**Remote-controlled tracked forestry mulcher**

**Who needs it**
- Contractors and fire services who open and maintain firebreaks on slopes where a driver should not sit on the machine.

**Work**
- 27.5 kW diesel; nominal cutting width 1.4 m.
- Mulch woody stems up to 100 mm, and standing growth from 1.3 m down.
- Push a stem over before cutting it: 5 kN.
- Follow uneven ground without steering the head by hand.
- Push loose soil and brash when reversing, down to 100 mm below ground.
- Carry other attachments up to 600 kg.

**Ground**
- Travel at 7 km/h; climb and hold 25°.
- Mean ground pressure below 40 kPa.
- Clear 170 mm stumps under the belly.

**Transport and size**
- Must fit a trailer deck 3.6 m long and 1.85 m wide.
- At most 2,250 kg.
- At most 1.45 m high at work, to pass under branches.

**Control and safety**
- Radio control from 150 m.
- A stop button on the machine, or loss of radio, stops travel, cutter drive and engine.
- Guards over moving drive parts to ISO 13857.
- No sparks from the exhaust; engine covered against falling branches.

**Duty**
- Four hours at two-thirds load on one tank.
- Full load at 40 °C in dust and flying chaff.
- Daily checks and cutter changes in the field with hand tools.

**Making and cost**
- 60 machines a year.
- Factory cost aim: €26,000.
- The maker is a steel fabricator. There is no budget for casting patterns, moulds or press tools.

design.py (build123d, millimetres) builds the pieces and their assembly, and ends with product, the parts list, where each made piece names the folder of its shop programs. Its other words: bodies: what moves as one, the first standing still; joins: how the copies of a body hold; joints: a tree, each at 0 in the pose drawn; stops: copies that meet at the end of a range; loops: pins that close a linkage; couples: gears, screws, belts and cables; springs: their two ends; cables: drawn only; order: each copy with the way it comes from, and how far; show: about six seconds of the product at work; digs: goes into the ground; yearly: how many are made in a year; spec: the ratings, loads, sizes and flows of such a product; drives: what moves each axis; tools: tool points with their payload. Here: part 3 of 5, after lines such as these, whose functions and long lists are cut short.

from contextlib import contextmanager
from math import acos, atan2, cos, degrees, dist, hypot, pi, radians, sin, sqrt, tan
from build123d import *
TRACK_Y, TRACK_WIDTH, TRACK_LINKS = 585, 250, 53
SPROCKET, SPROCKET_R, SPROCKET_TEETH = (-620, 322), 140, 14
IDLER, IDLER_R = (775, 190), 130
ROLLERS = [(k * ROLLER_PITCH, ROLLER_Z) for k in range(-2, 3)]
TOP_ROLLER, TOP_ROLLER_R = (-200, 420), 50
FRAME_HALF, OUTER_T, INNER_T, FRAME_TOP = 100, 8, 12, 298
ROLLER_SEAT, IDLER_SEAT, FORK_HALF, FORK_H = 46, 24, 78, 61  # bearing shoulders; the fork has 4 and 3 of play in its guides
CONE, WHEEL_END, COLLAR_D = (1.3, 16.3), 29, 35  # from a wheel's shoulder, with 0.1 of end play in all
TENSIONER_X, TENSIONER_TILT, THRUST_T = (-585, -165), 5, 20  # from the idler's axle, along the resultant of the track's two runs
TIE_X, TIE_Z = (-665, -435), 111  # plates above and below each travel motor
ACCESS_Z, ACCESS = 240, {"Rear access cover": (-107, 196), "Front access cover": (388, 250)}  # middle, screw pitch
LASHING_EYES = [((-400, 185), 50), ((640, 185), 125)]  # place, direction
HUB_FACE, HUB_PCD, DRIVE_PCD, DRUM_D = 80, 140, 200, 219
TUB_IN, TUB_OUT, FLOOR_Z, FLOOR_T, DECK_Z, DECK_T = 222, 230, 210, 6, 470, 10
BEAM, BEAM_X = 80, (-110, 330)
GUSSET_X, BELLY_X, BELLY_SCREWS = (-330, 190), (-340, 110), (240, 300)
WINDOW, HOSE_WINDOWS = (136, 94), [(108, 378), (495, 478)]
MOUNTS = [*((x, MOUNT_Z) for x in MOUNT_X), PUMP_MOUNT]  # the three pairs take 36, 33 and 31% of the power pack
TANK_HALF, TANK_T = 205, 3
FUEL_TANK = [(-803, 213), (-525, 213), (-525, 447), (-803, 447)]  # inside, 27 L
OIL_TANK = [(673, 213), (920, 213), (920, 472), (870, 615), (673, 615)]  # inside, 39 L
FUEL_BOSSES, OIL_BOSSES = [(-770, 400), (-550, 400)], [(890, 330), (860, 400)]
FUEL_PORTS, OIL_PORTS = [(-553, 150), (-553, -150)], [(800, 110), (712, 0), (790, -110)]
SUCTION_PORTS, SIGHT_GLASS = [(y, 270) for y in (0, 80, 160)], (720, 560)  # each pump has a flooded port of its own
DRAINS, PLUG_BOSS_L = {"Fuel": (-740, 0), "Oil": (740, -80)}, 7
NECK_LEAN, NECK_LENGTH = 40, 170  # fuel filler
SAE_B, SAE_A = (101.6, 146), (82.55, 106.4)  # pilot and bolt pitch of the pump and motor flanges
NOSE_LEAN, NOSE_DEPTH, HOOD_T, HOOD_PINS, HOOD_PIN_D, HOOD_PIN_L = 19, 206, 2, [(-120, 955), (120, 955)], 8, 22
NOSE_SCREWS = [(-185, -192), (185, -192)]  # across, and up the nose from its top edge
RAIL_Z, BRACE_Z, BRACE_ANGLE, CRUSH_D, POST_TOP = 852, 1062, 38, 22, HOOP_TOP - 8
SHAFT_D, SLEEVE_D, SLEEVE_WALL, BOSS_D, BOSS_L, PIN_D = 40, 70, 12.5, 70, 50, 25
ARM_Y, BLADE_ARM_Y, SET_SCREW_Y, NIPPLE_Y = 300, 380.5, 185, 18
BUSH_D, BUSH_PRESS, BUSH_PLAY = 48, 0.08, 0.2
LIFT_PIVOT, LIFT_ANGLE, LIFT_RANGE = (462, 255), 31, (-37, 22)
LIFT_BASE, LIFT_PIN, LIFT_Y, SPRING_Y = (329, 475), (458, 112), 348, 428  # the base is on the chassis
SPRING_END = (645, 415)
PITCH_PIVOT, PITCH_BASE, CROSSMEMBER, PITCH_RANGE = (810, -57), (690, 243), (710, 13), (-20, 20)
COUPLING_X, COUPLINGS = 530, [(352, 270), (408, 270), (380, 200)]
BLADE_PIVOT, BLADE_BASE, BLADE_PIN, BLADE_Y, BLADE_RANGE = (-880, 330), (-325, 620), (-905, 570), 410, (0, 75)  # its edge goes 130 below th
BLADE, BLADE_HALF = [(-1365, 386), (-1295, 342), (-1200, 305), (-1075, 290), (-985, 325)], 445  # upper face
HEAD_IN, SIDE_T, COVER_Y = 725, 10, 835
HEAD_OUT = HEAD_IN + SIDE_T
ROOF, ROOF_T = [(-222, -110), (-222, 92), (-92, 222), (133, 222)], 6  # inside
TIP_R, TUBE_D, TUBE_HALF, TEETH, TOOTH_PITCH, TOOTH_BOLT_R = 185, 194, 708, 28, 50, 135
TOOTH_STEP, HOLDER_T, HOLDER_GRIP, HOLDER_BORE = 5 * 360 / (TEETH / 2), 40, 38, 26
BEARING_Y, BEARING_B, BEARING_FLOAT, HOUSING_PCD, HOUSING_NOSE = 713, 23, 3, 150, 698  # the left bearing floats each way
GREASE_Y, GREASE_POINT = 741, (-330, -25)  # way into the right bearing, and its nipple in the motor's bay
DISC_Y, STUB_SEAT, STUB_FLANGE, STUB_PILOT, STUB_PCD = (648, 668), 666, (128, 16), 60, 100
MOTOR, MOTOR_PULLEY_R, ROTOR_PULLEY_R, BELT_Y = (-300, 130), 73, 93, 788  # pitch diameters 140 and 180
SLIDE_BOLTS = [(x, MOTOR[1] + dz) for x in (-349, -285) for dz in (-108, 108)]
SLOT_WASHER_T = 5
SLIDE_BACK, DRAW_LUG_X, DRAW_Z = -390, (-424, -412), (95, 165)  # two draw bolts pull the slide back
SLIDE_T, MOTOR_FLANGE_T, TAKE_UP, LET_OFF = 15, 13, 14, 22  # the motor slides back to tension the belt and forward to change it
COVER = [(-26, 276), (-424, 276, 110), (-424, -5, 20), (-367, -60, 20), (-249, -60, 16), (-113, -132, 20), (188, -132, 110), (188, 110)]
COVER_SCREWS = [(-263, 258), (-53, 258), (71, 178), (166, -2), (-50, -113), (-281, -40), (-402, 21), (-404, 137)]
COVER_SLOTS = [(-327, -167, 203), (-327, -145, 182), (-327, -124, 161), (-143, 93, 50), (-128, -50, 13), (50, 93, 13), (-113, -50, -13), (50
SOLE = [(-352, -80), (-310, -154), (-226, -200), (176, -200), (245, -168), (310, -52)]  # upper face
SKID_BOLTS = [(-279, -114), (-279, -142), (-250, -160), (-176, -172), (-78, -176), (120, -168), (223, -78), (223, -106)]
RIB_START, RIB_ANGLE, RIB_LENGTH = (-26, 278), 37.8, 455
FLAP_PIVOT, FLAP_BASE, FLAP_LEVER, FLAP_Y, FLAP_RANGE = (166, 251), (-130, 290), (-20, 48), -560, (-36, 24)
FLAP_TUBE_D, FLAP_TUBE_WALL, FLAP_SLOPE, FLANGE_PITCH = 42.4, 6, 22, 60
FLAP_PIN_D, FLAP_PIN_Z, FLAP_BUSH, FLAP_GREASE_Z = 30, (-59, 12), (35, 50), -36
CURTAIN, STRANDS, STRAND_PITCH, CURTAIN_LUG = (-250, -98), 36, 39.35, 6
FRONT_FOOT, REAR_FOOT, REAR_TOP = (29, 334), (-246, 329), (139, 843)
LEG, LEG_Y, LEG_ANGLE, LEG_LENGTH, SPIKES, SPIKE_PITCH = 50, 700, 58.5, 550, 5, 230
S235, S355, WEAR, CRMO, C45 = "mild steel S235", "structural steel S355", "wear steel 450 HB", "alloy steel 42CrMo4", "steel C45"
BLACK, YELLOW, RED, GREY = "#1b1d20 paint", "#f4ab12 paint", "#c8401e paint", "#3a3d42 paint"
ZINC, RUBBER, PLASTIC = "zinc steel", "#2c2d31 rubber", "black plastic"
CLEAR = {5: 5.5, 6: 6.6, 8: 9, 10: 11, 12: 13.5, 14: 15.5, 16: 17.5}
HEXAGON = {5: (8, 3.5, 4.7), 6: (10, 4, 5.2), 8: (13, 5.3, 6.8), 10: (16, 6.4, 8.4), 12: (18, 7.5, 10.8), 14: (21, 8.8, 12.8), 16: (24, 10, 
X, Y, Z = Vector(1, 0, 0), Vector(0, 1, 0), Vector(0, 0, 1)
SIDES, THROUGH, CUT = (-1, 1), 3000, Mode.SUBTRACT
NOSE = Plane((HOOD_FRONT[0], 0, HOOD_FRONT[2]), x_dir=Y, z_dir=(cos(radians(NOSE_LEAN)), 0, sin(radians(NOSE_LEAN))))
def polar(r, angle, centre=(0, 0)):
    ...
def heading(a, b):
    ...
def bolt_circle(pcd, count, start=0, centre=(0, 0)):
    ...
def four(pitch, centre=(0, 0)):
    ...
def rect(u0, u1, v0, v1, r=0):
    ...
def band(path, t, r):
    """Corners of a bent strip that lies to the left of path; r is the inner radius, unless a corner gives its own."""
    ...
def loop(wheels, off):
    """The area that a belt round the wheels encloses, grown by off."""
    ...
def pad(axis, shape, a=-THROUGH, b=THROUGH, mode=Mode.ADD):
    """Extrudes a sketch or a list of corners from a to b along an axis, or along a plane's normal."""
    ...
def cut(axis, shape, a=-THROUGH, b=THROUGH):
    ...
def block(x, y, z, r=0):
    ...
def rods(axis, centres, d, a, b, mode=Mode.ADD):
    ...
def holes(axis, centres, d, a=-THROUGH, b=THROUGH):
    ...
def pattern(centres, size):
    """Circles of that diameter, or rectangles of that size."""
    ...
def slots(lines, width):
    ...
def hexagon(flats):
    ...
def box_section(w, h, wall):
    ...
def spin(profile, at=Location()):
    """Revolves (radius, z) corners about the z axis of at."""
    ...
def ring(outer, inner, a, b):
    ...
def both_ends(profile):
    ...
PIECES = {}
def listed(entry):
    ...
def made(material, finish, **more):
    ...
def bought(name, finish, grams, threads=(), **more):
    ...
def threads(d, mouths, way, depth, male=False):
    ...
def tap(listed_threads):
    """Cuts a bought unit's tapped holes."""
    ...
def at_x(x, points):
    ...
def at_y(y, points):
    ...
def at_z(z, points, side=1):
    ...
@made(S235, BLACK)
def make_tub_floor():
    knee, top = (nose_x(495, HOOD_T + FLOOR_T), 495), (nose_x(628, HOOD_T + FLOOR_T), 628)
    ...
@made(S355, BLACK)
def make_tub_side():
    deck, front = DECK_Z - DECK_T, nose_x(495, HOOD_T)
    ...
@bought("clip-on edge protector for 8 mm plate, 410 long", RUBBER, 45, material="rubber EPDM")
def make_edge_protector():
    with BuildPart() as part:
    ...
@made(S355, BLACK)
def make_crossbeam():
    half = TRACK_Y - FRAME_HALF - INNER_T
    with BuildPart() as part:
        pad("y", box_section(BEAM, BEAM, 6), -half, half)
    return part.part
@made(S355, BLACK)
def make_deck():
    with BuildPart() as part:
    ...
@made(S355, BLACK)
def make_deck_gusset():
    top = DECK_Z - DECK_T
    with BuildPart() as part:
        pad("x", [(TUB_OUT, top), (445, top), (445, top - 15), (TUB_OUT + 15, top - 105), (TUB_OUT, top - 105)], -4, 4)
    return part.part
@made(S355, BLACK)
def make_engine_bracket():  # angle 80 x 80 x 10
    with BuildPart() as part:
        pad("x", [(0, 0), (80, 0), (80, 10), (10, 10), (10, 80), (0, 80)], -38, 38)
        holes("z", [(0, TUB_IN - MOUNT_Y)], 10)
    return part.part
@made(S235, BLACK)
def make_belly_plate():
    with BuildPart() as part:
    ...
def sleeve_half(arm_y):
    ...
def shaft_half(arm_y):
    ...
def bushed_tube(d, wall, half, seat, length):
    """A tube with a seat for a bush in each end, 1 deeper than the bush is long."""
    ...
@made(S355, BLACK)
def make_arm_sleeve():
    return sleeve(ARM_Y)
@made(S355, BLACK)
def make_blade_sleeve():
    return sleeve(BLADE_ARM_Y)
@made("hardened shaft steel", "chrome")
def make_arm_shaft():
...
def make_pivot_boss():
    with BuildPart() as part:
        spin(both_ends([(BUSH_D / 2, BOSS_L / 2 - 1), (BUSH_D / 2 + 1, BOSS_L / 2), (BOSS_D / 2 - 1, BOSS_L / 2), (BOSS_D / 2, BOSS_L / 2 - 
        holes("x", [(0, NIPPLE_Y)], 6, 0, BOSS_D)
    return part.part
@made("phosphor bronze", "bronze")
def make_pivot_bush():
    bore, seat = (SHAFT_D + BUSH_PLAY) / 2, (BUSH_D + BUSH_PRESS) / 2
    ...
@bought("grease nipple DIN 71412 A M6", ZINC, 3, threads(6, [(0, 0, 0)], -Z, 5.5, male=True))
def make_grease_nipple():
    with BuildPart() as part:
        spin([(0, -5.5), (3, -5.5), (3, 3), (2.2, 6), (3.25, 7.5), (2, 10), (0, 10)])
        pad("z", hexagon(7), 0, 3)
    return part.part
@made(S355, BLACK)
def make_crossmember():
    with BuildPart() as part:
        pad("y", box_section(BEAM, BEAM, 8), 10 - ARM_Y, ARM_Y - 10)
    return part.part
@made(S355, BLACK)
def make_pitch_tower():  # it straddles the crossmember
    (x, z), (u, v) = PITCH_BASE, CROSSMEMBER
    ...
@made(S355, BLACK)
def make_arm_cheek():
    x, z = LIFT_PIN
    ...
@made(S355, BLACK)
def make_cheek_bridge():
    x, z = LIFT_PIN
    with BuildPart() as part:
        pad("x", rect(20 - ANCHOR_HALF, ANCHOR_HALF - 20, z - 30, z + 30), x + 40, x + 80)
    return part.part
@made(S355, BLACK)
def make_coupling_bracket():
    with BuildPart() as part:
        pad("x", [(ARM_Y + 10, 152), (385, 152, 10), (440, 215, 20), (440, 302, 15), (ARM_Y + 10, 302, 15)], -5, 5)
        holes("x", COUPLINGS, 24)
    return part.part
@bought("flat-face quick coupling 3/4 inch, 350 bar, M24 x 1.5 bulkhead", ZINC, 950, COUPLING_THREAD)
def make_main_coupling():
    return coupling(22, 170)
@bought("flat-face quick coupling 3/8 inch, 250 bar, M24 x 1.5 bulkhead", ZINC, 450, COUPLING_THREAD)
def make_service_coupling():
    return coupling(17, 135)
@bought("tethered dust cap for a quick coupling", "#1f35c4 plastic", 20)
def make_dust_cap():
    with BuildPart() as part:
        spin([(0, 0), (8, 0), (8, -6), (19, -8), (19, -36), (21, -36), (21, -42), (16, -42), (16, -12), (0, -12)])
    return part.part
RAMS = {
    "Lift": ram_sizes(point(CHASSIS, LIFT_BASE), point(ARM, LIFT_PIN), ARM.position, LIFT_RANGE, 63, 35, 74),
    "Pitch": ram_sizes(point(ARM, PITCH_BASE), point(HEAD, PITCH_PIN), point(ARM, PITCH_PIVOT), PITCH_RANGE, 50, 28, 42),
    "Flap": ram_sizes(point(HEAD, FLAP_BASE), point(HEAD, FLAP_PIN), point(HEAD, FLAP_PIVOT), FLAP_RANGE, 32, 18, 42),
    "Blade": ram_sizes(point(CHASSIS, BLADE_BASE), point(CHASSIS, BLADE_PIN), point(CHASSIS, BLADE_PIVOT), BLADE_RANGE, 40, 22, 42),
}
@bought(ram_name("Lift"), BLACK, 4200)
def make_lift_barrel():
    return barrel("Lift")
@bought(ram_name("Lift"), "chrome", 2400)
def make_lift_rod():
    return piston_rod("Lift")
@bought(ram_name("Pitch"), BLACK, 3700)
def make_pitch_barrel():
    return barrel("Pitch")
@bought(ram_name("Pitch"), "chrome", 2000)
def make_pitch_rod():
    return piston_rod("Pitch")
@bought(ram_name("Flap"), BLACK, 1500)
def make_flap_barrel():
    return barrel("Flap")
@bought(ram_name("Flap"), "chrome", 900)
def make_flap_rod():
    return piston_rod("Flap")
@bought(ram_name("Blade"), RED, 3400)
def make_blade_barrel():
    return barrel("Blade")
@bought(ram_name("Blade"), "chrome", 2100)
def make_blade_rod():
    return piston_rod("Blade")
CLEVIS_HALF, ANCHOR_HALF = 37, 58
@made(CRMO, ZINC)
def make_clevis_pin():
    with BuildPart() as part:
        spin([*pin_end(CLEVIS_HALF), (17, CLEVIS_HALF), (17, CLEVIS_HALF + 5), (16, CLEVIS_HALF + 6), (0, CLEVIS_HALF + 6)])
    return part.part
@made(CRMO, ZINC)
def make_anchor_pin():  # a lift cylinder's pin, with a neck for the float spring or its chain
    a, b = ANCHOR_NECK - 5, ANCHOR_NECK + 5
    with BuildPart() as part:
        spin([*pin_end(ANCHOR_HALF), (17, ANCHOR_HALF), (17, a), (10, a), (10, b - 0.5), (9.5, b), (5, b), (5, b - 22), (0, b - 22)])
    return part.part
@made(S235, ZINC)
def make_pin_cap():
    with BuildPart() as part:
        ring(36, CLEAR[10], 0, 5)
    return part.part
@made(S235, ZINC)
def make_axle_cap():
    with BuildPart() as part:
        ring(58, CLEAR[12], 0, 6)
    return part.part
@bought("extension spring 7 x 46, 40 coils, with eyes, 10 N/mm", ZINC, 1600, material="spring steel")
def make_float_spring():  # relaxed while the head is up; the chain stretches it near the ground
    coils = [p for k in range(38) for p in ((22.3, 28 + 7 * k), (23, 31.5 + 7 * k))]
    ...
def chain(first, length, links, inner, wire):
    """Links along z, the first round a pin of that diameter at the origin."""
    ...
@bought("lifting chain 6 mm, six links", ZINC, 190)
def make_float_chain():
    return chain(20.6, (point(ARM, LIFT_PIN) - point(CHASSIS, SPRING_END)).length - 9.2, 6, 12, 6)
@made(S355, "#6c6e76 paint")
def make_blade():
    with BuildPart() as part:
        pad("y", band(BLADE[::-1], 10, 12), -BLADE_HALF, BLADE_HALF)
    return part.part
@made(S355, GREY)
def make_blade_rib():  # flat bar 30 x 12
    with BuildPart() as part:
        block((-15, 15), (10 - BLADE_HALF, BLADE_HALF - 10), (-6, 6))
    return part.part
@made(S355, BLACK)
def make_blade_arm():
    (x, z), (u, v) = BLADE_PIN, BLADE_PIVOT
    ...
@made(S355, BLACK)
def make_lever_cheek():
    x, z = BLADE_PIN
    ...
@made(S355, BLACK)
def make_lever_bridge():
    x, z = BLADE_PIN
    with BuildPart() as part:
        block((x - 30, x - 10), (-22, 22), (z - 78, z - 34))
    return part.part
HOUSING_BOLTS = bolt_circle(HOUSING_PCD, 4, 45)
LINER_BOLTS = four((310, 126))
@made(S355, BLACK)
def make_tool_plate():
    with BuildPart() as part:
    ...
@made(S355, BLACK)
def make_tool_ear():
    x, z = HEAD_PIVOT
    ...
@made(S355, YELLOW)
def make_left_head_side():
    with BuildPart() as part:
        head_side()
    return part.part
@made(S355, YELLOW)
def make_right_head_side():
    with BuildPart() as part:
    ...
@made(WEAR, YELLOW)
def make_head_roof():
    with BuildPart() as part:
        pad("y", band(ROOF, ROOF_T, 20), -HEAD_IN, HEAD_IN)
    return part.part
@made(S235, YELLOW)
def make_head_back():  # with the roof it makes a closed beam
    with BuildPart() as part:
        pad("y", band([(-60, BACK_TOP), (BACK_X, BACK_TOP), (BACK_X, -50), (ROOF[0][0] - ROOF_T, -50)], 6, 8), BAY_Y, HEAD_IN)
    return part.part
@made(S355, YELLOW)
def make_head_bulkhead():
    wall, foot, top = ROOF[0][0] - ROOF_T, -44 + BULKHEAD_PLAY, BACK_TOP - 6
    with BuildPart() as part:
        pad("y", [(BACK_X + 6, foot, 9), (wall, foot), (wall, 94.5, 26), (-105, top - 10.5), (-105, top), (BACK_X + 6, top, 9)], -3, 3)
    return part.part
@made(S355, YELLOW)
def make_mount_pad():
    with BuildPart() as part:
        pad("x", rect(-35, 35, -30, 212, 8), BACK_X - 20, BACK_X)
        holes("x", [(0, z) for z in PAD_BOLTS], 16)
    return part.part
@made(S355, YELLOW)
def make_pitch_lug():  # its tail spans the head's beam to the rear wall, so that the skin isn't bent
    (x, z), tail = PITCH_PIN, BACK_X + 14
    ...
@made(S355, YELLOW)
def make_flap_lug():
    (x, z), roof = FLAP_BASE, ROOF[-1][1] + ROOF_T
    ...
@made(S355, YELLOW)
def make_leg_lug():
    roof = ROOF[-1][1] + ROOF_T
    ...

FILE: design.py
@made(WEAR, YELLOW)
def make_counter_cutter():
    combs = [p for y in range(-325, 326, TOOTH_PITCH) for p in ((y - 17, 14), (y - 10, 27), (y + 10, 27), (y + 17, 14))]
    with BuildPart() as part:
        pad("x", [(350, 14), (350, 0), (-350, 0), (-350, 14), *combs], -5, 5)
    return part.part


@made(S355, YELLOW)
def make_cover_rib():
    with BuildPart() as part:
        pad("z", [(0, 0), (RIB_LENGTH, 0), (RIB_LENGTH, -42, 15), (275, HEAD_OUT - COVER_Y - 6, 40), (0, HEAD_OUT - COVER_Y - 6, 5)], 0, 8)
    return part.part


@made(S355, YELLOW)
def make_left_rib():
    with BuildPart() as part:
        pad("z", [(0, 0), (RIB_LENGTH, 0), (RIB_LENGTH, 42, 15), (0, 42, 15)], 0, 8)
    return part.part


@made(S235, YELLOW)
def make_nose_rib():
    with BuildPart() as part:
        pad("y", band([(282, 58), (345, 165), (325, 208), (245, 266)], 6, 8), -18, 18)
    return part.part


@made(S235, YELLOW)
def make_cover_post():
    length = COVER_Y - HEAD_OUT
    with BuildPart() as part:
        spin([(0, 0), (8, 0), (8, length), (4, length), (4, length - 20), (0, length - 20)])
    return part.part


@made(S235, YELLOW)
def make_belt_cover():
    with BuildPart() as part:
        pad("y", COVER, -3, 0)
        cut("y", slots([((a, z), (b, z)) for a, b, z in COVER_SLOTS], 7))
        holes("y", COVER_SCREWS, CLEAR[8])
    return part.part


COVER_SEAM = (-310, COVER[3][1])


@made(S235, YELLOW)
def make_rear_cover_band():
    with BuildPart() as part:
        pad("y", band([*COVER[:4], COVER_SEAM], 3, 4), 0, COVER_Y - HEAD_OUT - 1)
    return part.part


@made(S235, YELLOW)
def make_front_cover_band():
    with BuildPart() as part:
        pad("y", band([COVER_SEAM, *COVER[4:]], 3, 4), 0, COVER_Y - HEAD_OUT - 1)
    return part.part


@made(S355, BLACK)
def make_skid_plate():
    with BuildPart() as part:
        pad("y", [SOLE[0], *((*p, 30) for p in SOLE[1:-1]), SOLE[-1], (225, -3, 12), (196, -8, 12), (194, -72, 40), (160, -120, 40), (105, -138, 40), (-115, -138, 20), (-252, -66, 20), (-340, -66, 5)], -5, 5)
        holes("y", [*SKID_BOLTS, CURTAIN], CLEAR[10])
    return part.part


@made(WEAR, BLACK)
def make_skid_sole():
    with BuildPart() as part:
        pad("y", band(SOLE[::-1], 8, 30), -36, 36)
    return part.part


@made(S355, BLACK)
def make_skid_gusset():
    with BuildPart() as part:
        pad("x", [(0, 0), (56, 0), (56, 8), (8, 52), (0, 52)], -4, 4)
    return part.part


ROD_HALF, ROD_THREAD = HEAD_OUT + 22, 25


@made("stainless steel 304", "stainless steel", threads=[t for s in SIDES for t in threads(10, [(0, s * ROD_HALF, 0)], -s * Y, ROD_THREAD, male=True)])
def make_curtain_rod():
    with BuildPart() as part:
        rods("y", [(0, 0)], 10, -ROD_HALF, ROD_HALF)
    return part.part


@made(S355, YELLOW)
def make_curtain_lug():
    (x, z), wall = CURTAIN, ROOF[0][0] - ROOF_T
    with BuildPart() as part:
        pad("y", [(wall, z - 12), (wall, z + 30), (x - 15, z + 12, 10), (x - 15, z - 15, 10)], -10, 10)
        holes("y", [CURTAIN], CLEAR[10])
    return part.part


@made(S235, ZINC)
def make_curtain_spacer():
    with BuildPart() as part:
        rods("y", [(0, 0)], 14, -16, 16)
        holes("y", [(0, 0)], 11)
    return part.part


@bought("long-link chain 7 mm, three links", ZINC, 95)
def make_curtain_chain():
    return chain(11, 92, 3, 11, 7)


# ---------------------------------------------------------------- flap


@made(S355, YELLOW)
def make_flap_tube():  # its ends are reamed in line for bushes after welding
    with BuildPart() as part:
        bushed_tube(FLAP_TUBE_D, FLAP_TUBE_WALL, HEAD_IN - 1, *FLAP_BUSH)
    return part.part


@made("phosphor bronze", "bronze")
def make_flap_bush():
    bore, seat, half = (FLAP_PIN_D + BUSH_PLAY) / 2, (FLAP_BUSH[0] + BUSH_PRESS) / 2, FLAP_BUSH[1] / 2
    with BuildPart() as part:
        spin(both_ends([(bore, half - 0.5), (bore + 0.5, half), (seat - 0.5, half), (seat, half - 1)]))
    return part.part


FLAP_ROOT = polar(FLAP_TUBE_D / 2, 90 - FLAP_SLOPE)
FLAP = [polar(-8, -FLAP_SLOPE, FLAP_ROOT), polar(92, -FLAP_SLOPE, FLAP_ROOT), (210, -150), (192, -188)]  # inside, from the pivot


@made(S235, YELLOW)
def make_flap():
    with BuildPart() as part:
        pad("y", band(FLAP, 5, 6), 3 - HEAD_IN, HEAD_IN - 3)
        cut(Plane((FLAP_ROOT[0], FLAP_Y, FLAP_ROOT[1]), x_dir=Y, z_dir=(FLAP_ROOT[0], 0, FLAP_ROOT[1])), rect(-46, 46, -34, 34, 5), -1, 6)
    return part.part


@made(S355, YELLOW)
def make_flap_rib():
    with BuildPart() as part:
        pad("y", [polar(26, -FLAP_SLOPE, FLAP_ROOT), (*FLAP[1], 6), polar(-12, heading(FLAP[1], FLAP[2]), FLAP[2]), (186, -146), (78, -42, 30), (0, -16), (0, 0)], -4, 4)
        holes("y", [(0, 0)], FLAP_TUBE_D)
    return part.part


@made(S355, YELLOW)
def make_flap_lever():
    with BuildPart() as part:
        pad("y", loop([((0, 0), 32), (FLAP_LEVER, 25)], 0), -7.5, 7.5)
        holes("y", [(0, 0)], FLAP_TUBE_D + 0.4)
        holes("y", [FLAP_LEVER], PIN_D)
    return part.part


@made(S355, YELLOW)
def make_flap_flange():
    with BuildPart() as part:
        for end in bolt_circle(FLANGE_PITCH, 2):
            pad("z", loop([((0, 0), 24), (end, 12)], 0), 0, 6)
        holes("z", [(0, 0)], FLAP_PIN_D + 0.3)
        holes("z", bolt_circle(FLANGE_PITCH, 2), CLEAR[8])
    return part.part


@made(S355, YELLOW)
def make_flap_pin():  # drilled from its nipple to the middle of the bush
    (tip, head), r = FLAP_PIN_Z, FLAP_PIN_D / 2
    with BuildPart() as part:
        spin([(0, tip), (r - 1, tip), (r, tip + 1), (r, head - 1), (r - 1, head), (3, head), (3, head - 8), (2.5, head - 8), (2.5, FLAP_GREASE_Z - 4), (0, FLAP_GREASE_Z - 5.5)])
        holes("x", [(0, FLAP_GREASE_Z)], 4)
    return part.part


@made(S355, YELLOW)
def make_flap_stop():  # the shut flap lands on one at each side, 26 clear of the teeth
    along = heading(FLAP[1], FLAP[2])
    face = [polar(d, along, FLAP[1]) for d in (50, 160)]
    with BuildPart() as part:
        pad("y", [*face, *((*polar(36, along - 90, p), 5) for p in face[::-1])], -10, 10)
    return part.part


# ---------------------------------------------------------------- rotor and its drive


@made(S355, BLACK)
def make_rotor_tube():
    with BuildPart() as part:
        ring(TUBE_D, TUBE_D - 20, -TUBE_HALF, TUBE_HALF)
    return part.part


STUB_BOLTS, FIXTURE_HOLES = bolt_circle(STUB_PCD, 6), bolt_circle(146, 2, 15)


@made(S355, BLACK)
def make_rotor_disc():  # seat and bore are cut on the drum's own axis, after all welding and straightening
    with BuildPart() as part:
        ring(TUBE_D - 21.6, STUB_PILOT, *DISC_Y)
        rods("z", bolt_circle(TUBE_D - 40.1, 4, 15), 20, *DISC_Y)  # nibs, dressed to the raw bore
        holes("z", [(0, 0)], STUB_FLANGE[0] + 4, STUB_SEAT)
        holes("z", STUB_BOLTS, 12)
        holes("z", FIXTURE_HOLES, 6)  # plugged by bolts in the end
    return part.part


STUB_START, STUB_FACE, PILOT_R = STUB_SEAT - 14, STUB_SEAT + STUB_FLANGE[1], (STUB_PILOT - 0.04) / 2
STUB = [(0, STUB_START), (PILOT_R - 1, STUB_START), (PILOT_R, STUB_START + 1), (PILOT_R, STUB_SEAT), (STUB_FLANGE[0] / 2, STUB_SEAT), (STUB_FLANGE[0] / 2, STUB_FACE),
        (34, STUB_FACE), (30, STUB_FACE + 6), (30, BEARING_Y - 1), (29.4, BEARING_Y), (25.01, BEARING_Y)]
IDLE_END, DRIVE_END = BEARING_Y + BEARING_B - 0.5, BELT_Y + 26.5
KEY = [((0, BELT_Y - 15), (0, BELT_Y + 15))]  # DIN 6885 A 14 x 9


@made(C45, "blackened steel")
def make_idle_stub():  # piloted and bolted to the drum, so that no weld pulls its journal
    with BuildPart() as part:
        spin([*STUB, (25.01, IDLE_END - 1), (24.4, IDLE_END), (6, IDLE_END), (6, IDLE_END - 28), (0, IDLE_END - 28)])
        holes("z", STUB_BOLTS, CLEAR[12])
    return part.part


@made(C45, "blackened steel")
def make_drive_stub():
    with BuildPart() as part:
        spin([*STUB, (25.01, IDLE_END - 1), (24.4, IDLE_END), (22.48, IDLE_END), (22.48, DRIVE_END - 1), (21.5, DRIVE_END), (6, DRIVE_END), (6, DRIVE_END - 28), (0, DRIVE_END - 28)])
        cut("x", slots(KEY, 14), 17, 30)
        holes("z", STUB_BOLTS, CLEAR[12])
    return part.part


@bought("parallel key DIN 6885 A 14 x 9 x 44", "steel", 42)
def make_pulley_key():
    with BuildPart() as part:
        pad("x", slots(KEY, 14), 17, 26)
    return part.part


def fin(back, foot):
    """A fin on the rotor tube: its back is an arc through three (radius, angle), its foot lies between two angles."""
    with BuildSketch() as sketch:
        with BuildLine():
            rim = ThreePointArc(*(polar(*p) for p in back))
            seat = ThreePointArc(*(polar(TUBE_D / 2, a) for a in (foot[0], sum(foot) / 2, foot[1])))
            Line(rim @ 0, seat @ 0)
            Line(rim @ 1, seat @ 1)
        make_face()
    return sketch.sketch


@made(S355, BLACK)
def make_tooth_holder():
    with BuildPart() as part:
        extrude(fin([(TIP_R - 15, 90), (TIP_R - 30, 122), (TIP_R - 80, 165)], (90, 167)), HOLDER_T / 2, both=True)
        holes("x", [(TOOTH_BOLT_R, 0)], CLEAR[16])
        holes("x", [(TOOTH_BOLT_R, 0)], HOLDER_BORE, -THROUGH, -HOLDER_GRIP)
    return part.part


@made(CRMO, "steel")
def make_tooth():  # its foot lies close over the tube, so that it can't turn on its screw
    tip = polar(TIP_R, 78)
    with BuildPart() as part:
        pad("z", [(0, TUBE_D / 2 + 0.8), (24, TUBE_D / 2 + 0.8), (24, 158, 12), (tip[0], tip[1] - 0.6), tip, (0, 170)], -23, 23)
        holes("x", [(TOOTH_BOLT_R, 0)], 16)
    return part.part


@made(S355, GREY)
def make_depth_limiter():  # a spiral that rises to 30 under the tips, just ahead of a tooth
    with BuildPart() as part:
        extrude(fin([(TIP_R - 30, 55), (TIP_R - 42, 25), (TIP_R - 80, -13)], (52, -15)), 6, both=True)
    return part.part


# The drum is spun on its journals with its teeth on, and balanced in two planes to 20 g at the weights' radius (ISO 21940, G6.3).
@made(S355, BLACK)
def make_balance_weight():  # 0.4 kg; the balancing stand gives the number, length and places for each drum
    r = TUBE_D / 2 + 25
    with BuildPart() as part:
        extrude(fin([(r, -26), (r, 0), (r, 26)], (-26, 26)), 10, both=True)
    return part.part


@listed({"bought": "ISO4762 M16x60", "finish": "blackened steel"})
def make_tooth_screw():
    with BuildPart() as part:
        spin([(0, -60), (8, -60), (8, 0), (12, 0), (12, 16), (0, 16)])
        cut("z", hexagon(14), 8, 16)
    return part.part


@made(S355, BLACK)
def make_wear_disc():
    with BuildPart() as part:
        ring(2 * TIP_R, 120.3, HEAD_IN - 12, HEAD_IN)
        holes("z", HOUSING_BOLTS, 12)
        holes("z", LINER_BOLTS, 10)
    return part.part


HOUSING_R, HOUSING_FACE, COVER_CROWN = 89, HEAD_OUT + 12, HEAD_OUT + 28


def bearing_seat(shoulder):
    """A flanged housing for a 22210; grease purges past the 60 x 80 x 8 seal in its nose."""
    spin([(40, HOUSING_NOSE + 1), (41, HOUSING_NOSE), (59, HOUSING_NOSE), (60, HOUSING_NOSE + 1), (60, HEAD_OUT), (HOUSING_R, HEAD_OUT), (HOUSING_R, HOUSING_FACE), (46, HOUSING_FACE), (45, HOUSING_FACE - 1), (45, shoulder), (40, shoulder)])
    holes("z", HOUSING_BOLTS, CLEAR[12])


@made(C45, "blackened steel")
def make_bearing_housing():  # the locating side, with a grease way through its flange
    with BuildPart() as part:
        bearing_seat(BEARING_Y)
        holes("x", [(0, GREASE_Y)], 5, -HOUSING_R, 0)
        holes("x", [(0, GREASE_Y)], 6, -HOUSING_R, 8 - HOUSING_R)
    return part.part


@made(C45, "blackened steel")
def make_idle_housing():  # the outer ring slides in it
    with BuildPart() as part:
        bearing_seat(BEARING_Y - BEARING_FLOAT)
    return part.part


@bought("grease line fitting M6 for 6 mm tube", "brass", 6, threads(6, [(0, 0, 0)], -Z, 4, male=True))
def make_grease_fitting():
    with BuildPart() as part:
        spin([(0, -4), (3, -4), (3, 0), (4.5, 0), (4.5, 14), (0, 14)])
        pad("z", hexagon(10), 0, 6)
    return part.part


ROTOR_BEARING, RACEWAY_R = "spherical roller bearing 22210, 50 x 90 x 23", 41


@bought(ROTOR_BEARING, "steel", 400)
def make_rotor_bearing_inner():  # with its rollers
    with BuildPart() as part:
        ring(90, 50, 0, BEARING_B)
        with Locations((0, 0, BEARING_B / 2)):
            Sphere(RACEWAY_R - 0.05, mode=Mode.INTERSECT)
    return part.part


@bought(ROTOR_BEARING, "steel", 220)
def make_rotor_bearing_outer():
    with BuildPart() as part:
        ring(90, 50, 0, BEARING_B)
        with Locations((0, 0, BEARING_B / 2)):
            Sphere(RACEWAY_R, mode=CUT)
    return part.part


@bought("shaft seal 60 x 80 x 8 NBR", RUBBER, 30, material="rubber NBR")
def make_shaft_seal():
    with BuildPart() as part:
        ring(80, 60, 0, 8)
    return part.part


def cover_rim(play):
    """Flange and spigot of a bearing cover; the spigot stops short of the outer ring by play."""
    y = BEARING_Y + BEARING_B + play
    return [(40, y), (44.4, y), (44.9, y + 0.5), (44.9, HOUSING_FACE), (HOUSING_R, HOUSING_FACE), (HOUSING_R, HOUSING_FACE + 6)]


@made(C45, "blackened steel")
def make_drive_cover():  # the locating side
    with BuildPart() as part:
        spin([*cover_rim(0), (40.5, HOUSING_FACE + 6), (40, HOUSING_FACE + 5.5)])
        for across in "xy":  # one of these meets the grease way, however the cover is turned
            holes(across, [(0, GREASE_Y)], 4)
        holes("z", HOUSING_BOLTS, CLEAR[12])
    return part.part


IDLE_COVER = [*cover_rim(BEARING_FLOAT), (52, HOUSING_FACE + 6), (46, COVER_CROWN), (0, COVER_CROWN), (0, HOUSING_FACE + 10), (40, HOUSING_FACE + 10)]


@made(C45, ZINC)
def make_idle_cover():  # the floating side
    with BuildPart() as part:
        spin(IDLE_COVER)
        holes("z", [(0, 0)], 6)
        holes("z", HOUSING_BOLTS, CLEAR[12])
    return part.part


@made(C45, "blackened steel")
def make_pulley_spacer():
    with BuildPart() as part:
        ring(60, 45.1, BEARING_Y + BEARING_B, BELT_Y - 25)
    return part.part


GROOVES = (-15, 0, 15)  # section SPA


def pulley_rim(r):
    return [(r, -25), *(p for z in GROOVES for p in ((r, z - 6.5), (r - 14, z - 2.3), (r - 14, z + 2.3), (r, z + 6.5))), (r, 25)]


@bought("V-belt pulley SPA 180 x 3, bore 45 with keyway", "cast iron", 5200)
def make_rotor_pulley():
    with BuildPart() as part:
        spin([(22.5, -25), *pulley_rim(ROTOR_PULLEY_R), (70, 25), (68, -5), (42, -5), (40, 27), (22.5, 27)])
        cut("z", rect(0, 26.3, -7.02, 7.02))
    return part.part


@bought("V-belt pulley SPA 140 x 3, bore 25.4 with keyway", "cast iron", 3600)
def make_motor_pulley():
    with BuildPart() as part:
        spin([(12.7, -48), (30, -48), (30, -25), *pulley_rim(MOTOR_PULLEY_R), (50, 25), (48, 0), (12.7, 0)])
        cut("z", rect(0, 15.8, -3.2, 3.2))
    return part.part


@bought("banded V-belt, 3 x XPA 1157", RUBBER, 520, material="rubber CR")
def make_belt():
    wheels = [(MOTOR, MOTOR_PULLEY_R), ((0, 0), ROTOR_PULLEY_R)]
    ribs = [(-24, 0.5), *(p for y in GROOVES for p in ((y - 6.65, 0.5), (y - 3.5, -10), (y + 3.5, -10), (y + 6.65, 0.5))), (24, 0.5)]
    with BuildPart() as part:
        pad("y", loop(wheels, 3), -23, 23)
        loft([Plane.XZ.offset(y) * loop(wheels, off) for y, off in ribs], ruled=True, mode=CUT)
    return part.part


MOTOR_BOLTS = flange_bolts(SAE_B, MOTOR, 90)


@made(S355, BLACK)
def make_motor_slide():  # SAE B; it is clamped from the motor's bay, with the belt and its cover on
    with BuildPart() as part:
        pad("y", [(SLIDE_BACK, 0, 12), (-252, 0, 12), (-252, 88, 12), (-232, 118, 12), (-232, 215, 12), (-252, 260, 12), (SLIDE_BACK, 260, 12)], 0, SLIDE_T)
        holes("y", [MOTOR], SAE_B[0] + 0.3)
        holes("y", MOTOR_BOLTS, 12)
        cut("y", slots([((x - LET_OFF, z), (x + TAKE_UP, z)) for x, z in SLIDE_BOLTS], CLEAR[12]))
        holes("x", [(SLIDE_T / 2, z) for z in DRAW_Z], 8, SLIDE_BACK, SLIDE_BACK + 27)
    return part.part


@made(S355, YELLOW)
def make_draw_lug():
    with BuildPart() as part:
        pad("x", [(0, DRAW_Z[0] - 25), (22, DRAW_Z[0] - 25, 6), (22, DRAW_Z[1] + 25, 6), (0, DRAW_Z[1] + 25)], *DRAW_LUG_X)
        holes("x", [(SLIDE_T / 2, z) for z in DRAW_Z], CLEAR[8])
    return part.part


ROTOR_MOTOR = "axial piston motor 30 cc, 320 bar, with flushing, relief and anti-cavitation valves, SAE B"
MOTOR_SHAFT = BELT_Y - HEAD_IN + SLIDE_T
MOTOR_THREAD = threads(10, [(0, 0, MOTOR_SHAFT - 0.5)], -Z, 22)


@bought(ROTOR_MOTOR, BLACK, 12500)
def make_rotor_motor_case():
    with BuildPart() as part:
        spin([(0, -200), (56, -200, 8), (56, -135), (59, -130), (59, 0), (SAE_B[0] / 2, 0), (SAE_B[0] / 2, 9), (17.55, 9), (17.55, -100), (0, -100)])
        pad("z", slots([flange_bolts(SAE_B, (0, 0), 90)], 34), -MOTOR_FLANGE_T, 0)
        holes("z", flange_bolts(SAE_B, (0, 0), 90), CLEAR[12])
        block((-50, 50), (0, 72), (-196, -142), 6)
    return part.part


@bought(ROTOR_MOTOR, "steel", 1150, MOTOR_THREAD)
def make_rotor_motor_shaft():
    with BuildPart() as part:
        spin([(0, -99.9), (17.5, -99.9), (17.5, MOTOR_SHAFT - 48), (12.68, MOTOR_SHAFT - 48), (12.68, MOTOR_SHAFT - 0.5), (0, MOTOR_SHAFT - 0.5)])
        block((10, 15.5), (-3.18, 3.18), (MOTOR_SHAFT - 44, MOTOR_SHAFT - 6))
        tap(MOTOR_THREAD)
    return part.part


# ---------------------------------------------------------------- push bar

CROSSBAR = polar(LEG_LENGTH + LEG / 2, LEG_ANGLE, FRONT_FOOT)
SPIKE_Z = 826


@made(S355, BLACK)
def make_front_leg():
    with BuildPart() as part:
        pad("x", box_section(LEG, LEG, 4), -28, LEG_LENGTH)
        holes("y", [(0, 0)], CRUSH_D + 0.25)
    return part.part


@made(S355, BLACK)
def make_rear_leg():
    length = dist(REAR_FOOT, REAR_TOP)
    with BuildPart() as part:
        pad("x", box_section(LEG, LEG, 4), -26, length + 18)
        holes("y", [(0, 0), (length, 0)], CRUSH_D + 0.25)
    return part.part


@made(S355, BLACK)
def make_crossbar():
    with BuildPart() as part:
        pad("y", box_section(LEG, LEG, 4), -HEAD_IN, HEAD_IN)
    return part.part


HORN_HEEL = [(279, 680, 6), (226, 704, 15), (225, 756, 10), (98, 816, 18), (106, 874, 25)]


@made(S355, BLACK)
def make_horn():
    with BuildPart() as part:
        pad("y", [*HORN_HEEL, (502, 863, 24), (502, 797, 24), (353, 800, 5)], -4, 4)
        holes("y", [REAR_TOP], CLEAR[16])
    return part.part

@made(S355, BLACK)
def make_horn_cheek():
    under = polar(LEG_LENGTH - 1, LEG_ANGLE, FRONT_FOOT)
    behind, knee = polar(LEG / 2 + 1, LEG_ANGLE + 90, under), polar(LEG / 2 + 6, LEG_ANGLE - 90, under)
    with BuildPart() as part:
        pad("y", [*HORN_HEEL[1:], polar(58, LEG_ANGLE, behind), behind, knee, polar(-118, LEG_ANGLE, knee)], -4, 4)
        holes("y", [REAR_TOP], CLEAR[16])
    return part.part


@made(S355, BLACK)
def make_knee_brace():
    with BuildPart() as part:
        pad("z", [(0, 165), (0, 255), (36, 240, 20), (82, 82, 260), (240, 36, 20), (255, 0), (165, 0), (52, 52, 170)], -4, 4)
    return part.part


@made(S355, BLACK)
def make_spike():
    with BuildPart() as part:
        pad("z", [(364, -34), (484, -3), (484, 3), (364, 34)], SPIKE_Z, SPIKE_Z + 8)
    return part.part


@made(S355, BLACK)
def make_spike_web():
    face = polar(LEG / 2, LEG_ANGLE - 90, CROSSBAR)
    top = polar((SPIKE_Z - face[1]) / sin(radians(LEG_ANGLE)), LEG_ANGLE, face)
    with BuildPart() as part:
        pad("y", [top, polar(-22, LEG_ANGLE, face), (430, 803, 60), (476, SPIKE_Z - 4), (476, SPIKE_Z)], -5, 5)
    return part.part


# ---------------------------------------------------------------- fasteners


def make_bolt(d, length):  # grade 8.8; the whole machine shakes, so each goes in with thread locker
    flats, head, _ = HEXAGON[d]
    with BuildPart() as part:
        pad("z", hexagon(flats), 0, head)
        rods("z", [(0, 0)], d, -length, 0)
    return part.part


def make_nut(d):
    flats, _, height = HEXAGON[d]
    with BuildPart() as part:
        pad("z", hexagon(flats), 0, height)
        holes("z", [(0, 0)], d)
    return part.part


def lock_washer(outer, inner):
    with BuildPart() as part:
        ring(outer, inner, 0, 2)
    return part.part


@bought("wedge-locking washer pair for M12", ZINC, 3)
def make_large_lock_washer():
    return lock_washer(19.5, 13)


@bought("wedge-locking washer pair for M10", ZINC, 2)
def make_small_lock_washer():
    return lock_washer(16.6, 10.7)


@bought("hardened washer 13 x 30 x 5", ZINC, 23)
def make_slot_washer():  # it bridges a slot of the motor's slide
    with BuildPart() as part:
        ring(30, 13, 0, SLOT_WASHER_T)
    return part.part


def weld_nut(d, flats, height):
    with BuildPart() as part:
        pad("z", pattern([(0, 0)], (flats, flats)), 0, height)
        holes("z", [(0, 0)], d)
    return part.part


@bought("square weld nut DIN 928 M8", "steel", 6, threads(8, [(0, 0, 0)], Z, 6.5), material=S235)
def make_large_weld_nut():
    return weld_nut(8, 14, 6.5)


@bought("square weld nut DIN 928 M6", "steel", 3, threads(6, [(0, 0, 0)], Z, 5), material=S235)
def make_small_weld_nut():
    return weld_nut(6, 10, 5)


def rivet(grip):
    with BuildPart() as part:
        spin([(0, 2.4), (2.2, 1.7), (3.5, 0), (2, 0), (2, -grip), (3.5, -grip), (2.2, -grip - 1.7), (0, -grip - 2.4)])
    return part.part


@bought("RIVET 4x3", ZINC, 1)
def make_short_rivet():
    return rivet(3)


@bought("RIVET 4x4", ZINC, 1)
def make_long_rivet():
    return rivet(4)


@bought("push-in grommet for a 30 mm hose in a 38 mm bore", RUBBER, 14, material="rubber EPDM")
def make_hose_grommet():
    with BuildPart() as part:
        spin([(15.5, -18), (18, -18), (19.4, -15), (19.4, 0), (22, 0), (22, 3), (15.5, 3)])
    return part.part


# ---------------------------------------------------------------- where each copy goes, and in what order

PLACES, BODIES, JOINS, ORDER = {}, {"chassis": []}, [], []
JOINTS, COUPLES, LOOPS, SPRINGS = [], [], [], []
benches, riders = [ORDER], ["chassis"]
SIDE_NAME = {-1: "right", 1: "left"}
AHEAD, UP = X.rotate(Axis.Y, -LIFT_ANGLE), Z.rotate(Axis.Y, -LIFT_ANGLE)  # of the raised arms and head


def put(piece, places, way=None, travel=0, body=None, **joins):
    """Places copies of a piece, as one step if they come from a way. Each join, such as weld=[...], ties them to those copies."""
    copies = []
    for place in places if isinstance(places, list) else [places]:
        PLACES.setdefault(piece, []).append(place)
        copies.append(f"{piece}-{len(PLACES[piece])}")
    BODIES.setdefault(body or riders[-1], []).extend(copies)
    JOINS.extend([copy, other, kind] for kind, others in joins.items() for copy in copies for other in others)
    if way:
        step(copies, way, travel)
    return copies


def step(copies, way, travel=0):
    how = way if isinstance(way, dict) else {"path": [list(move) for move in way]} if isinstance(way, list) else {"from": list(way), "travel": travel}
    benches[-1].append({"put": list(copies), **how})


@contextmanager
def aside(name, way, travel=0, body=None):
    """A group that is built on the bench and then fitted as one."""
    benches.append([])
    riders.append(body or riders[-1])
    yield
    riders.pop()
    ORDER.append({"group": name, "steps": benches.pop()})
    step(["@" + name], way, travel)


def facing(at, way, across=None):
    return Plane(at, x_dir=across or (X if abs(way.X) < 1e-6 else Y), z_dir=way).location


def on_side(xz, y, side):
    """A round piece on an axis across the machine, its z outward."""
    return facing((xz[0], side * y, xz[1]), Y * side)


def turned(xz, angle, y=0):
    return Pos(xz[0], y, xz[1]) * Rot(0, -angle, 0)

def bolts(d, length, points, way, frame=CHASSIS, body=None, sideways=None):
    name = f"Bolt M{d}x{length}"
    PIECES[name] = {"bought": f"ISO4017 M{d}x{length}", "finish": ZINC}
    places = [frame * facing(p, way) for p in points]
    out = Plane(places[0]).z_dir
    return put(name, places, [out * (length + 3), sideways] if sideways else out, length + 3, body)


def nuts(d, points, way, frame=CHASSIS, finish=ZINC):
    PIECES[f"Nut M{d}"] = {"bought": f"ISO4032 M{d}", "finish": finish}
    places = [frame * facing(p, way) for p in points]
    return put(f"Nut M{d}", places, Plane(places[0]).z_dir, 25)


def locked_bolt(washer, d, length, seat, body):
    """A bolt in the end of a turning shaft."""
    put(washer, seat, Plane(seat).z_dir, 40, body)
    bolts(d, length, [(0, 0, 2)], Z, seat, body)


def hinge(name, on, moves, at, axis=Y, **more):
    JOINTS.append({"name": name, "type": "hinge", "on": on, "moves": moves, "at": list(at), "axis": list(axis), **more})


def pivot_boss(place, side, arm):
    return put("Pivot boss", place, Y * side, 60, weld=arm), place, side


def press_bushes(bosses):
    for boss, place, side in bosses:
        put("Pivot bush", place, Y * side, 60, press=boss)
        put("Grease nipple", place * facing((BOSS_D / 2, 0, NIPPLE_Y), X), [Plane(place).x_dir * 8, Y * side * 150])


def pivot_shaft(piece, frame, xz, arm_y, body):
    """The shaft goes through both arms; a set bolt keeps it from turning, and a cap closes each end."""
    half = shaft_half(arm_y)
    put(piece, frame * on_side(xz, 0, 1), -Y, 2 * half + 400, body)
    bolts(12, 20, [(xz[0], SET_SCREW_Y, xz[1] + SHAFT_D / 2 + 20)], Z, frame, body)
    for s in SIDES:
        put("Axle cap", frame * on_side(xz, half, s), Y * s, 20, body)
        bolts(12, 25, at_y(s * (half + 6), [xz]), Y * s, frame, body)


def sleeve_place(xz):
    return facing((xz[0], 0, xz[1]), Y, Z)


def recoil_line(side):
    return turned(IDLER, -TENSIONER_TILT, side * TRACK_Y)


def sleeve_bushes(tube, frame, xz, arm_y):
    for s in SIDES:
        put("Pivot bush", frame * on_side(xz, sleeve_half(arm_y) - BOSS_L / 2, s), Y * s, 55, press=tube)


def ram_place(kind, y, end="base"):
    ram = RAMS[kind]
    along = (ram["pin"] - ram["base"]).normalized()
    return facing(ram[end] + Y * y, Z - along * along.Z, along)


def fit_ram(kind, name, y, on, drives, way, side):
    ram, lift = RAMS[kind], kind == "Lift"
    copies = put(f"{kind} barrel", ram_place(kind, y), body=f"{name} barrel") + put(f"{kind} rod", ram_place(kind, y, "pin"), body=f"{name} rod")
    step(copies, way, 120)
    base, pin, shut = ram["base"] + Y * y, ram["pin"] + Y * y, ram["shut"] - ram["drawn"]
    for at, body in ((base, on), (pin, drives)):
        half = ANCHOR_HALF if lift else CLEVIS_HALF
        put("Anchor pin" if lift else "Clevis pin", facing(at, Y * side), Y * side, 2 * half + 5, body)
        put("Pin cap", facing(at - Y * side * half, -Y * side), -Y * side, 15, body)
        bolts(10, 20, [at - Y * side * (half + 5)], -Y * side, body=body)
    hinge(f"{name} barrel", on, f"{name} barrel", base)
    JOINTS.append({"name": f"{name} rod", "type": "slide", "on": f"{name} barrel", "moves": f"{name} rod", "at": list(pin), "axis": list((pin - base).normalized()), "range": [shut, shut + ram["stroke"]]})
    LOOPS.append({"between": [f"{name} rod", drives], "at": list(pin), "axis": list(Y)})


def wheel_bearings(name, xz, side, seat, axle_piece, hub, rim):
    """Axle, bearings, collars and seals in a wheel that the track turns."""
    middle = on_side(xz, TRACK_Y, side)
    spindle = put(axle_piece, middle, Y, 200)
    for s in SIDES:
        place = facing(middle.position + Y * s * seat, Y * s)
        put("Setting ring", place, Y * s, 60)
        step(put("Wheel bearing inner", place, press=spindle) + put("Wheel bearing outer", place, body=name, press=hub), Y * s, 60)
        put("Wheel seal", place * Pos(0, 0, WHEEL_END - 11), Y * s, 60, name, press=hub)
        put("Wheel collar", place * Pos(0, 0, CONE[1]), Y * s, 60)
    hinge(name, "chassis", name, middle.position)
    number = SIDES.index(side) + 1
    COUPLES.append({"follows": name, "drive": f"{SIDE_NAME[side]} sprocket", "between": [rim[0], f"Sprocket-{number}"], "belt": f"Track-{number}"})


def shims(points, middle, half, way, travel=0):
    """A shim pack at each end of what lies between two plates."""
    put("Shim pack", [facing(p, -Y * k) for k in SIDES for p in at_y(middle + k * half, points)], way, travel)


def weld_chassis():
    floor = put("Tub floor", CHASSIS)
    ORDER.append({"put": floor})
    put("Large weld nut", [Pos(p) for x in BELLY_X for p in at_z(FLOOR_Z, four(BELLY_SCREWS, (x, 0)))], Z, 30, weld=floor)
    put("Large weld nut", [NOSE.location * facing(p, -Z) for p in at_z(-HOOD_T - FLOOR_T, NOSE_SCREWS)], -NOSE.z_dir, 30, weld=floor)
    put("Hood ledge", [Pos(0, s * (TUB_IN - 16), 0) for s in SIDES], X, 40, weld=floor)
    beams = put("Crossbeam", [Pos(x, 0, FLOOR_Z + BEAM / 2) for x in BEAM_X], Z, 500, weld=floor)
    walls = []
    for s in SIDES:
        walls += (wall := put("Tub side", Pos(0, s * (TUB_IN + 4), 0), Y * s, 300, weld=floor + beams))
        put("Engine bracket", [Pos(x, s * TUB_IN, z) * Rot(0, 0, 90 - 90 * s) * Rot(180, 0, 0) for x, z in MOUNTS], Z, 200, weld=wall)
        deck = put("Deck", Pos(0, 0, DECK_Z - DECK_T / 2) * Rot(90 - 90 * s, 0, 0), Z, 200, weld=wall)
        gussets = put("Deck gusset", [Pos(x, 0, 0) * Rot(0, 0, 90 - 90 * s) for x in GUSSET_X], Y * s, 250, weld=wall + deck)
        put("Lift post", [Pos(0, s * LIFT_Y + k * (ANCHOR_HALF - 10), 0) for k in SIDES], Y * s, 250, weld=beams[1:] + deck)
        posts = [Pos(0, s * BLADE_Y + k * (CLEVIS_HALF - 7.5), 0) for k in SIDES]
        for post in posts[::s]:  # the inner rib is welded first
            put("Deck rib", post, Y * s, 250, weld=deck + gussets[:1] + beams[:1])
        put("Blade post", posts, Z, 100, weld=deck)
    lift_sleeve = put("Arm sleeve", sleeve_place(LIFT_PIVOT), Y, 600, weld=walls)
    blade_sleeve = put("Blade sleeve", sleeve_place(BLADE_PIVOT), Y, 650, weld=walls)
    for s in SIDES:
        middle, out = Pos(0, s * TRACK_Y, 0), Y * s
        guides = [Pos(0, s * (TRACK_Y + k * FRAME_HALF), IDLER[1]) * Rot(90 * s * k, 0, 0) for k in SIDES]
        inner = put("Inner frame plate", Pos(0, s * (TRACK_Y - FRAME_HALF - INNER_T / 2), 0), out, 100, weld=beams)
        put("Drive tie", [Pos(0, 0, SPROCKET[1] + k * TIE_Z) * Rot(90 - 90 * s, 0, 0) for k in SIDES], -X, 400, weld=inner + [walls[SIDES.index(s)]])
        put("Fork guide", guides[0], out, 100, weld=inner)
        webs = [put(web, place, out, 100, weld=inner)[0] for web, place in (("Tensioner seat", recoil_line(s)), ("Frame top", middle), ("Frame bulkhead", middle))]
        with aside(f"{SIDE_NAME[s]} outer plate", out, 100):
            outer = put("Outer frame plate", Pos(0, s * (TRACK_Y + FRAME_HALF + OUTER_T / 2), 0), out, 100, weld=webs)
            put("Fork guide", guides[1], -out, 100, weld=outer)
            put("Lashing eye", [turned(xz, a) * on_side((0, 0), TRACK_Y + FRAME_HALF + OUTER_T, s) for xz, a in LASHING_EYES], out, 50, weld=outer)
    sleeve_bushes(lift_sleeve, CHASSIS, LIFT_PIVOT, ARM_Y)
    sleeve_bushes(blade_sleeve, CHASSIS, BLADE_PIVOT, BLADE_ARM_Y)


def fit_lift_arms():
    with aside("lift arms", AHEAD, 700, "arms"):
        beam = put("Crossmember", ARM * turned(CROSSMEMBER, 0), UP, 100)
        put("Pitch tower", [ARM * Pos(0, s * (CLEVIS_HALF - 7.5), 0) for s in SIDES], UP, 150, weld=beam)
        bosses = []
        for s in SIDES:
            arm = put("Lift arm", ARM * Pos(0, s * ARM_Y, 0), Y * s, 100, weld=beam)
            bosses += [pivot_boss(ARM * on_side(xz, ARM_Y, s), s, arm) for xz in ((0, 0), PITCH_PIVOT)]
            bridge = put("Cheek bridge", ARM * Pos(0, s * LIFT_Y, 0), Y * s, 80, weld=arm)
            put("Arm cheek", ARM * Pos(0, s * (LIFT_Y + ANCHOR_HALF - 10), 0), Y * s, 80, weld=bridge)
            put("Coupling bracket", ARM * Pos(COUPLING_X, 0, 0) * Rot(0, 0, 90 - 90 * s), Y * s, 80, weld=arm)
        press_bushes(bosses)
    pivot_shaft("Arm shaft", CHASSIS, LIFT_PIVOT, ARM_Y, "chassis")
    hinge("lift", "chassis", "arms", ARM.position, -Y, range=list(LIFT_RANGE))
    for s in SIDES:
        name = SIDE_NAME[s]
        fit_ram("Lift", f"{name} lift", s * LIFT_Y, "chassis", "arms", Vector(-0.5, 0, 1).normalized(), s)
        base, hook, pin = point(CHASSIS, LIFT_BASE, s * SPRING_Y), point(CHASSIS, SPRING_END, s * SPRING_Y), point(ARM, LIFT_PIN, s * SPRING_Y)
        spring = put("Float spring", facing(base, (hook - base).normalized(), Y), Y * s, 30)
        put("Float chain", facing(pin, (hook - pin).normalized(), Y), {"in_place": "threaded"}, body=f"{name} chain")
        hinge(f"{name} chain", "arms", f"{name} chain", pin, -Y, slack=True)
        SPRINGS.append({"copy": spring[0], "from": ["chassis", list(base)], "to": [f"{name} chain", list(hook)]})
        for at, body in ((base, "chassis"), (pin, "arms")):
            put("Pin cap", facing(at + Y * s * 5, Y * s), Y * s, 15, body)
            bolts(10, 20, [at + Y * s * 10], Y * s, body=body)
        for k, (y, z) in enumerate(COUPLINGS):
            put("Main coupling" if s < 0 and k < 2 else "Service coupling", ARM * facing((COUPLING_X + 5, s * y, z), X), AHEAD, 60, "arms")


def fit_blade():
    with aside("rear blade", -X, 400, "blade"):
        plate, bosses = put("Blade", CHASSIS, Z, 100), []
        put("Blade rib", [turned(a, heading(a, b)) * Pos(dist(a, b) / 2, 0, 6) for a, b in zip(BLADE[1:3], BLADE[2:4])], Z, 50, weld=plate)
        for s in SIDES:
            arm = put("Blade arm", Pos(0, s * BLADE_ARM_Y, 0), Z, 100, weld=plate)
            bosses.append(pivot_boss(on_side(BLADE_PIVOT, BLADE_ARM_Y, s), s, arm))
            bridge = put("Lever bridge", Pos(0, s * BLADE_Y, 0), Y * s, 80, weld=arm)
            put("Lever cheek", Pos(0, s * (BLADE_Y + CLEVIS_HALF - 7.5), 0), Y * s, 80, weld=bridge)
        press_bushes(bosses)
    pivot_shaft("Blade shaft", CHASSIS, BLADE_PIVOT, BLADE_ARM_Y, "chassis")
    hinge("blade", "chassis", "blade", point(CHASSIS, BLADE_PIVOT), -Y, range=list(BLADE_RANGE))
    for s in SIDES:
        fit_ram("Blade", f"{SIDE_NAME[s]} blade", s * BLADE_Y, "chassis", "blade", Z, s)


def fit_tanks():
    for s in SIDES:
        put("Edge protector", [Pos(x, s * (TUB_IN + 4), z) * Rot(0, 0, 90 + 90 * s) for x, z in HOSE_WINDOWS], -Y * s, 40, snap=[f"Tub side-{SIDES.index(s) + 1}"])
    for tank, inside, lugs, ports, way in (("Fuel", FUEL_TANK, FUEL_BOSSES, FUEL_PORTS, Z), ("Oil", OIL_TANK, OIL_BOSSES, OIL_PORTS, [Z * 16, X * -50, Z * 500])):
        top = inside[-1][1] + TANK_T
        with aside(f"{tank.lower()} tank", way, 400):
            shell = put(f"{tank} tank shell", CHASSIS, Z, 100)
            drain = facing((*DRAINS[tank], FLOOR_Z), -Z)
            put("Plug boss", drain, -Z, 30, weld=shell)
            fittings = [("Drain plug", drain * Pos(0, 0, PLUG_BOSS_L))]
            if tank == "Oil":
                outlets = [facing(p, -X) for p in at_x(inside[0][0] - TANK_T, SUCTION_PORTS)]
                put("Tank port", outlets, -X, 30, weld=shell)
                fittings += [("Suction strainer", seat * Pos(0, 0, 14)) for seat in outlets]
            lid = put(f"{tank} tank top", CHASSIS, Z, 450, weld=shell)
            for s in SIDES:
                end = put(f"{tank} tank end", Pos(0, s * (TANK_HALF + TANK_T / 2), 0), Y * s, 50, weld=shell + lid)
                put("Tank boss", [on_side(xz, TANK_HALF + TANK_T, s) for xz in lugs], Y * s, 50, weld=end)
                if tank == "Oil":
                    seat = on_side(SIGHT_GLASS, TANK_HALF + TANK_T, s)
                    put("Plug boss", seat, Y * s, 30, weld=end)
                    fittings.append(("Sight glass", seat * Pos(0, 0, PLUG_BOSS_L)))
            for fitting, (x, y) in zip(("Filler cap", "Suction pipe" if tank == "Fuel" else "Oil sender", "Return filter"), ports):
                seat, under = Pos(x, y, top), lid
                if (tank, fitting) == ("Fuel", "Filler cap"):  # it leans out over the left deck, where a can reaches it
                    seat *= Rot(0, 0, 90) * Rot(0, NECK_LEAN, 0)
                    under = put("Filler neck", seat, Z, 50, weld=lid)
                    seat *= Pos(0, 0, NECK_LENGTH)
                put("Tank port", seat, Plane(seat).z_dir, 50, weld=under)
                fittings.append((fitting, seat * Pos(0, 0, 14)))
            for fitting, seat in fittings:  # after the leak test and flushing
                put(fitting, seat, Plane(seat).z_dir, 300)
        for x, z in lugs:
            shims([(x, z)], 0, TUB_IN, [Vector((inside[0][0] + inside[1][0]) / 2 - x, 0, top + 40 - z), Z * 200])
        for s in SIDES:
            bolts(10, 20, at_y(s * TUB_OUT, lugs), Y * s)


def fit_undercarriage(s):
    name, out, face = SIDE_NAME[s], Y * s, TRACK_Y + FRAME_HALF + OUTER_T
    with aside(f"{name} idler fork", X, 700):
        back = put("Fork back", recoil_line(s), Z, 50)
        for k in SIDES:
            put("Fork leg", Pos(0, s * TRACK_Y + k * (FORK_HALF + 6), 0), Y * k, 50, weld=back)
        put("Tensioner", recoil_line(s) * facing((TENSIONER_X[0], 0, 0), X), -X, 80)
        bolts(16, 40, [(TENSIONER_X[1] + THRUST_T, 0, 0)], X, recoil_line(s))
        with aside(f"{name} idler", X, 250):
            hub = put("Idler hub", on_side(IDLER, TRACK_Y, s), Y, 50, f"{name} idler")
            disc = put("Idler disc", on_side(IDLER, TRACK_Y, s), Y, 100, f"{name} idler", weld=hub)
            wheel_bearings(f"{name} idler", IDLER, s, IDLER_SEAT, "Idler axle", hub, disc)
        shims([IDLER], s * TRACK_Y, FORK_HALF, X, 150)
        for k in SIDES:
            bolts(12, 30, at_y(s * TRACK_Y + k * (FORK_HALF + 12), [IDLER]), Y * k)
    bolts(16, 40, [(TENSIONER_X[0] - THRUST_T, 0, 0)], -X, recoil_line(s), sideways=Vector(-30, 0, -200))
    for k, xz in enumerate([*ROLLERS, TOP_ROLLER]):
        piece, wheel, way = ("Top roller", f"{name} top roller", Z) if xz == TOP_ROLLER else ("Roller", f"{name} roller {k + 1}", -Z)
        with aside(wheel, way, 150):
            shell = put(piece, on_side(xz, TRACK_Y, s), Y, 50, wheel)
            wheel_bearings(wheel, xz, s, ROLLER_SEAT, "Roller axle", shell, shell)
    shims(ROLLERS, s * TRACK_Y, FRAME_HALF, -Z, 100)
    shims([TOP_ROLLER], s * TRACK_Y, FRAME_HALF, Z, 100)
    put("Axle cap", [on_side(xz, face, s) for xz in [*ROLLERS, TOP_ROLLER]], out, 30)
    bolts(12, 35, at_y(s * (face + 6), [*ROLLERS, TOP_ROLLER]), out)
    inside = s * (TRACK_Y - FRAME_HALF - INNER_T)
    bolts(12, 30, at_y(inside, ROLLERS), -out)
    bolts(12, 30, at_y(inside, [TOP_ROLLER]), -out, sideways=out * -130)  # through both deck ribs
    axis, sprocket = on_side(SPROCKET, TRACK_Y, s), f"{name} sprocket"
    step(put("Travel drive case", axis) + put("Travel drive hub", axis, body=sprocket), out, 420)
    bolts(12, 30, at_z(18 - FRAME_HALF, bolt_circle(DRIVE_PCD, 6)), Z, axis)
    with aside(sprocket, out, 200, sprocket):
        drum = put("Sprocket drum", axis, out, 50)
        put("Sprocket", axis, -out, 60, weld=drum)
        put("Sprocket disc", axis, out, 50, weld=drum)
    bolts(14, 30, at_z(HUB_FACE + 12, bolt_circle(HUB_PCD, 5)), Z, axis, sprocket)
    hinge(sprocket, "chassis", sprocket, axis.position)
    for cover, (x, pitch) in ACCESS.items():
        put(cover, Pos(x, s * (face + 1), ACCESS_Z), out, 30)
        bolts(8, 12, at_y(s * (face + 2), bolt_circle(pitch, 2, 0, (x, ACCESS_Z))), out)
    put("Track", Pos(0, s * TRACK_Y, 0), {"in_place": "wound"})
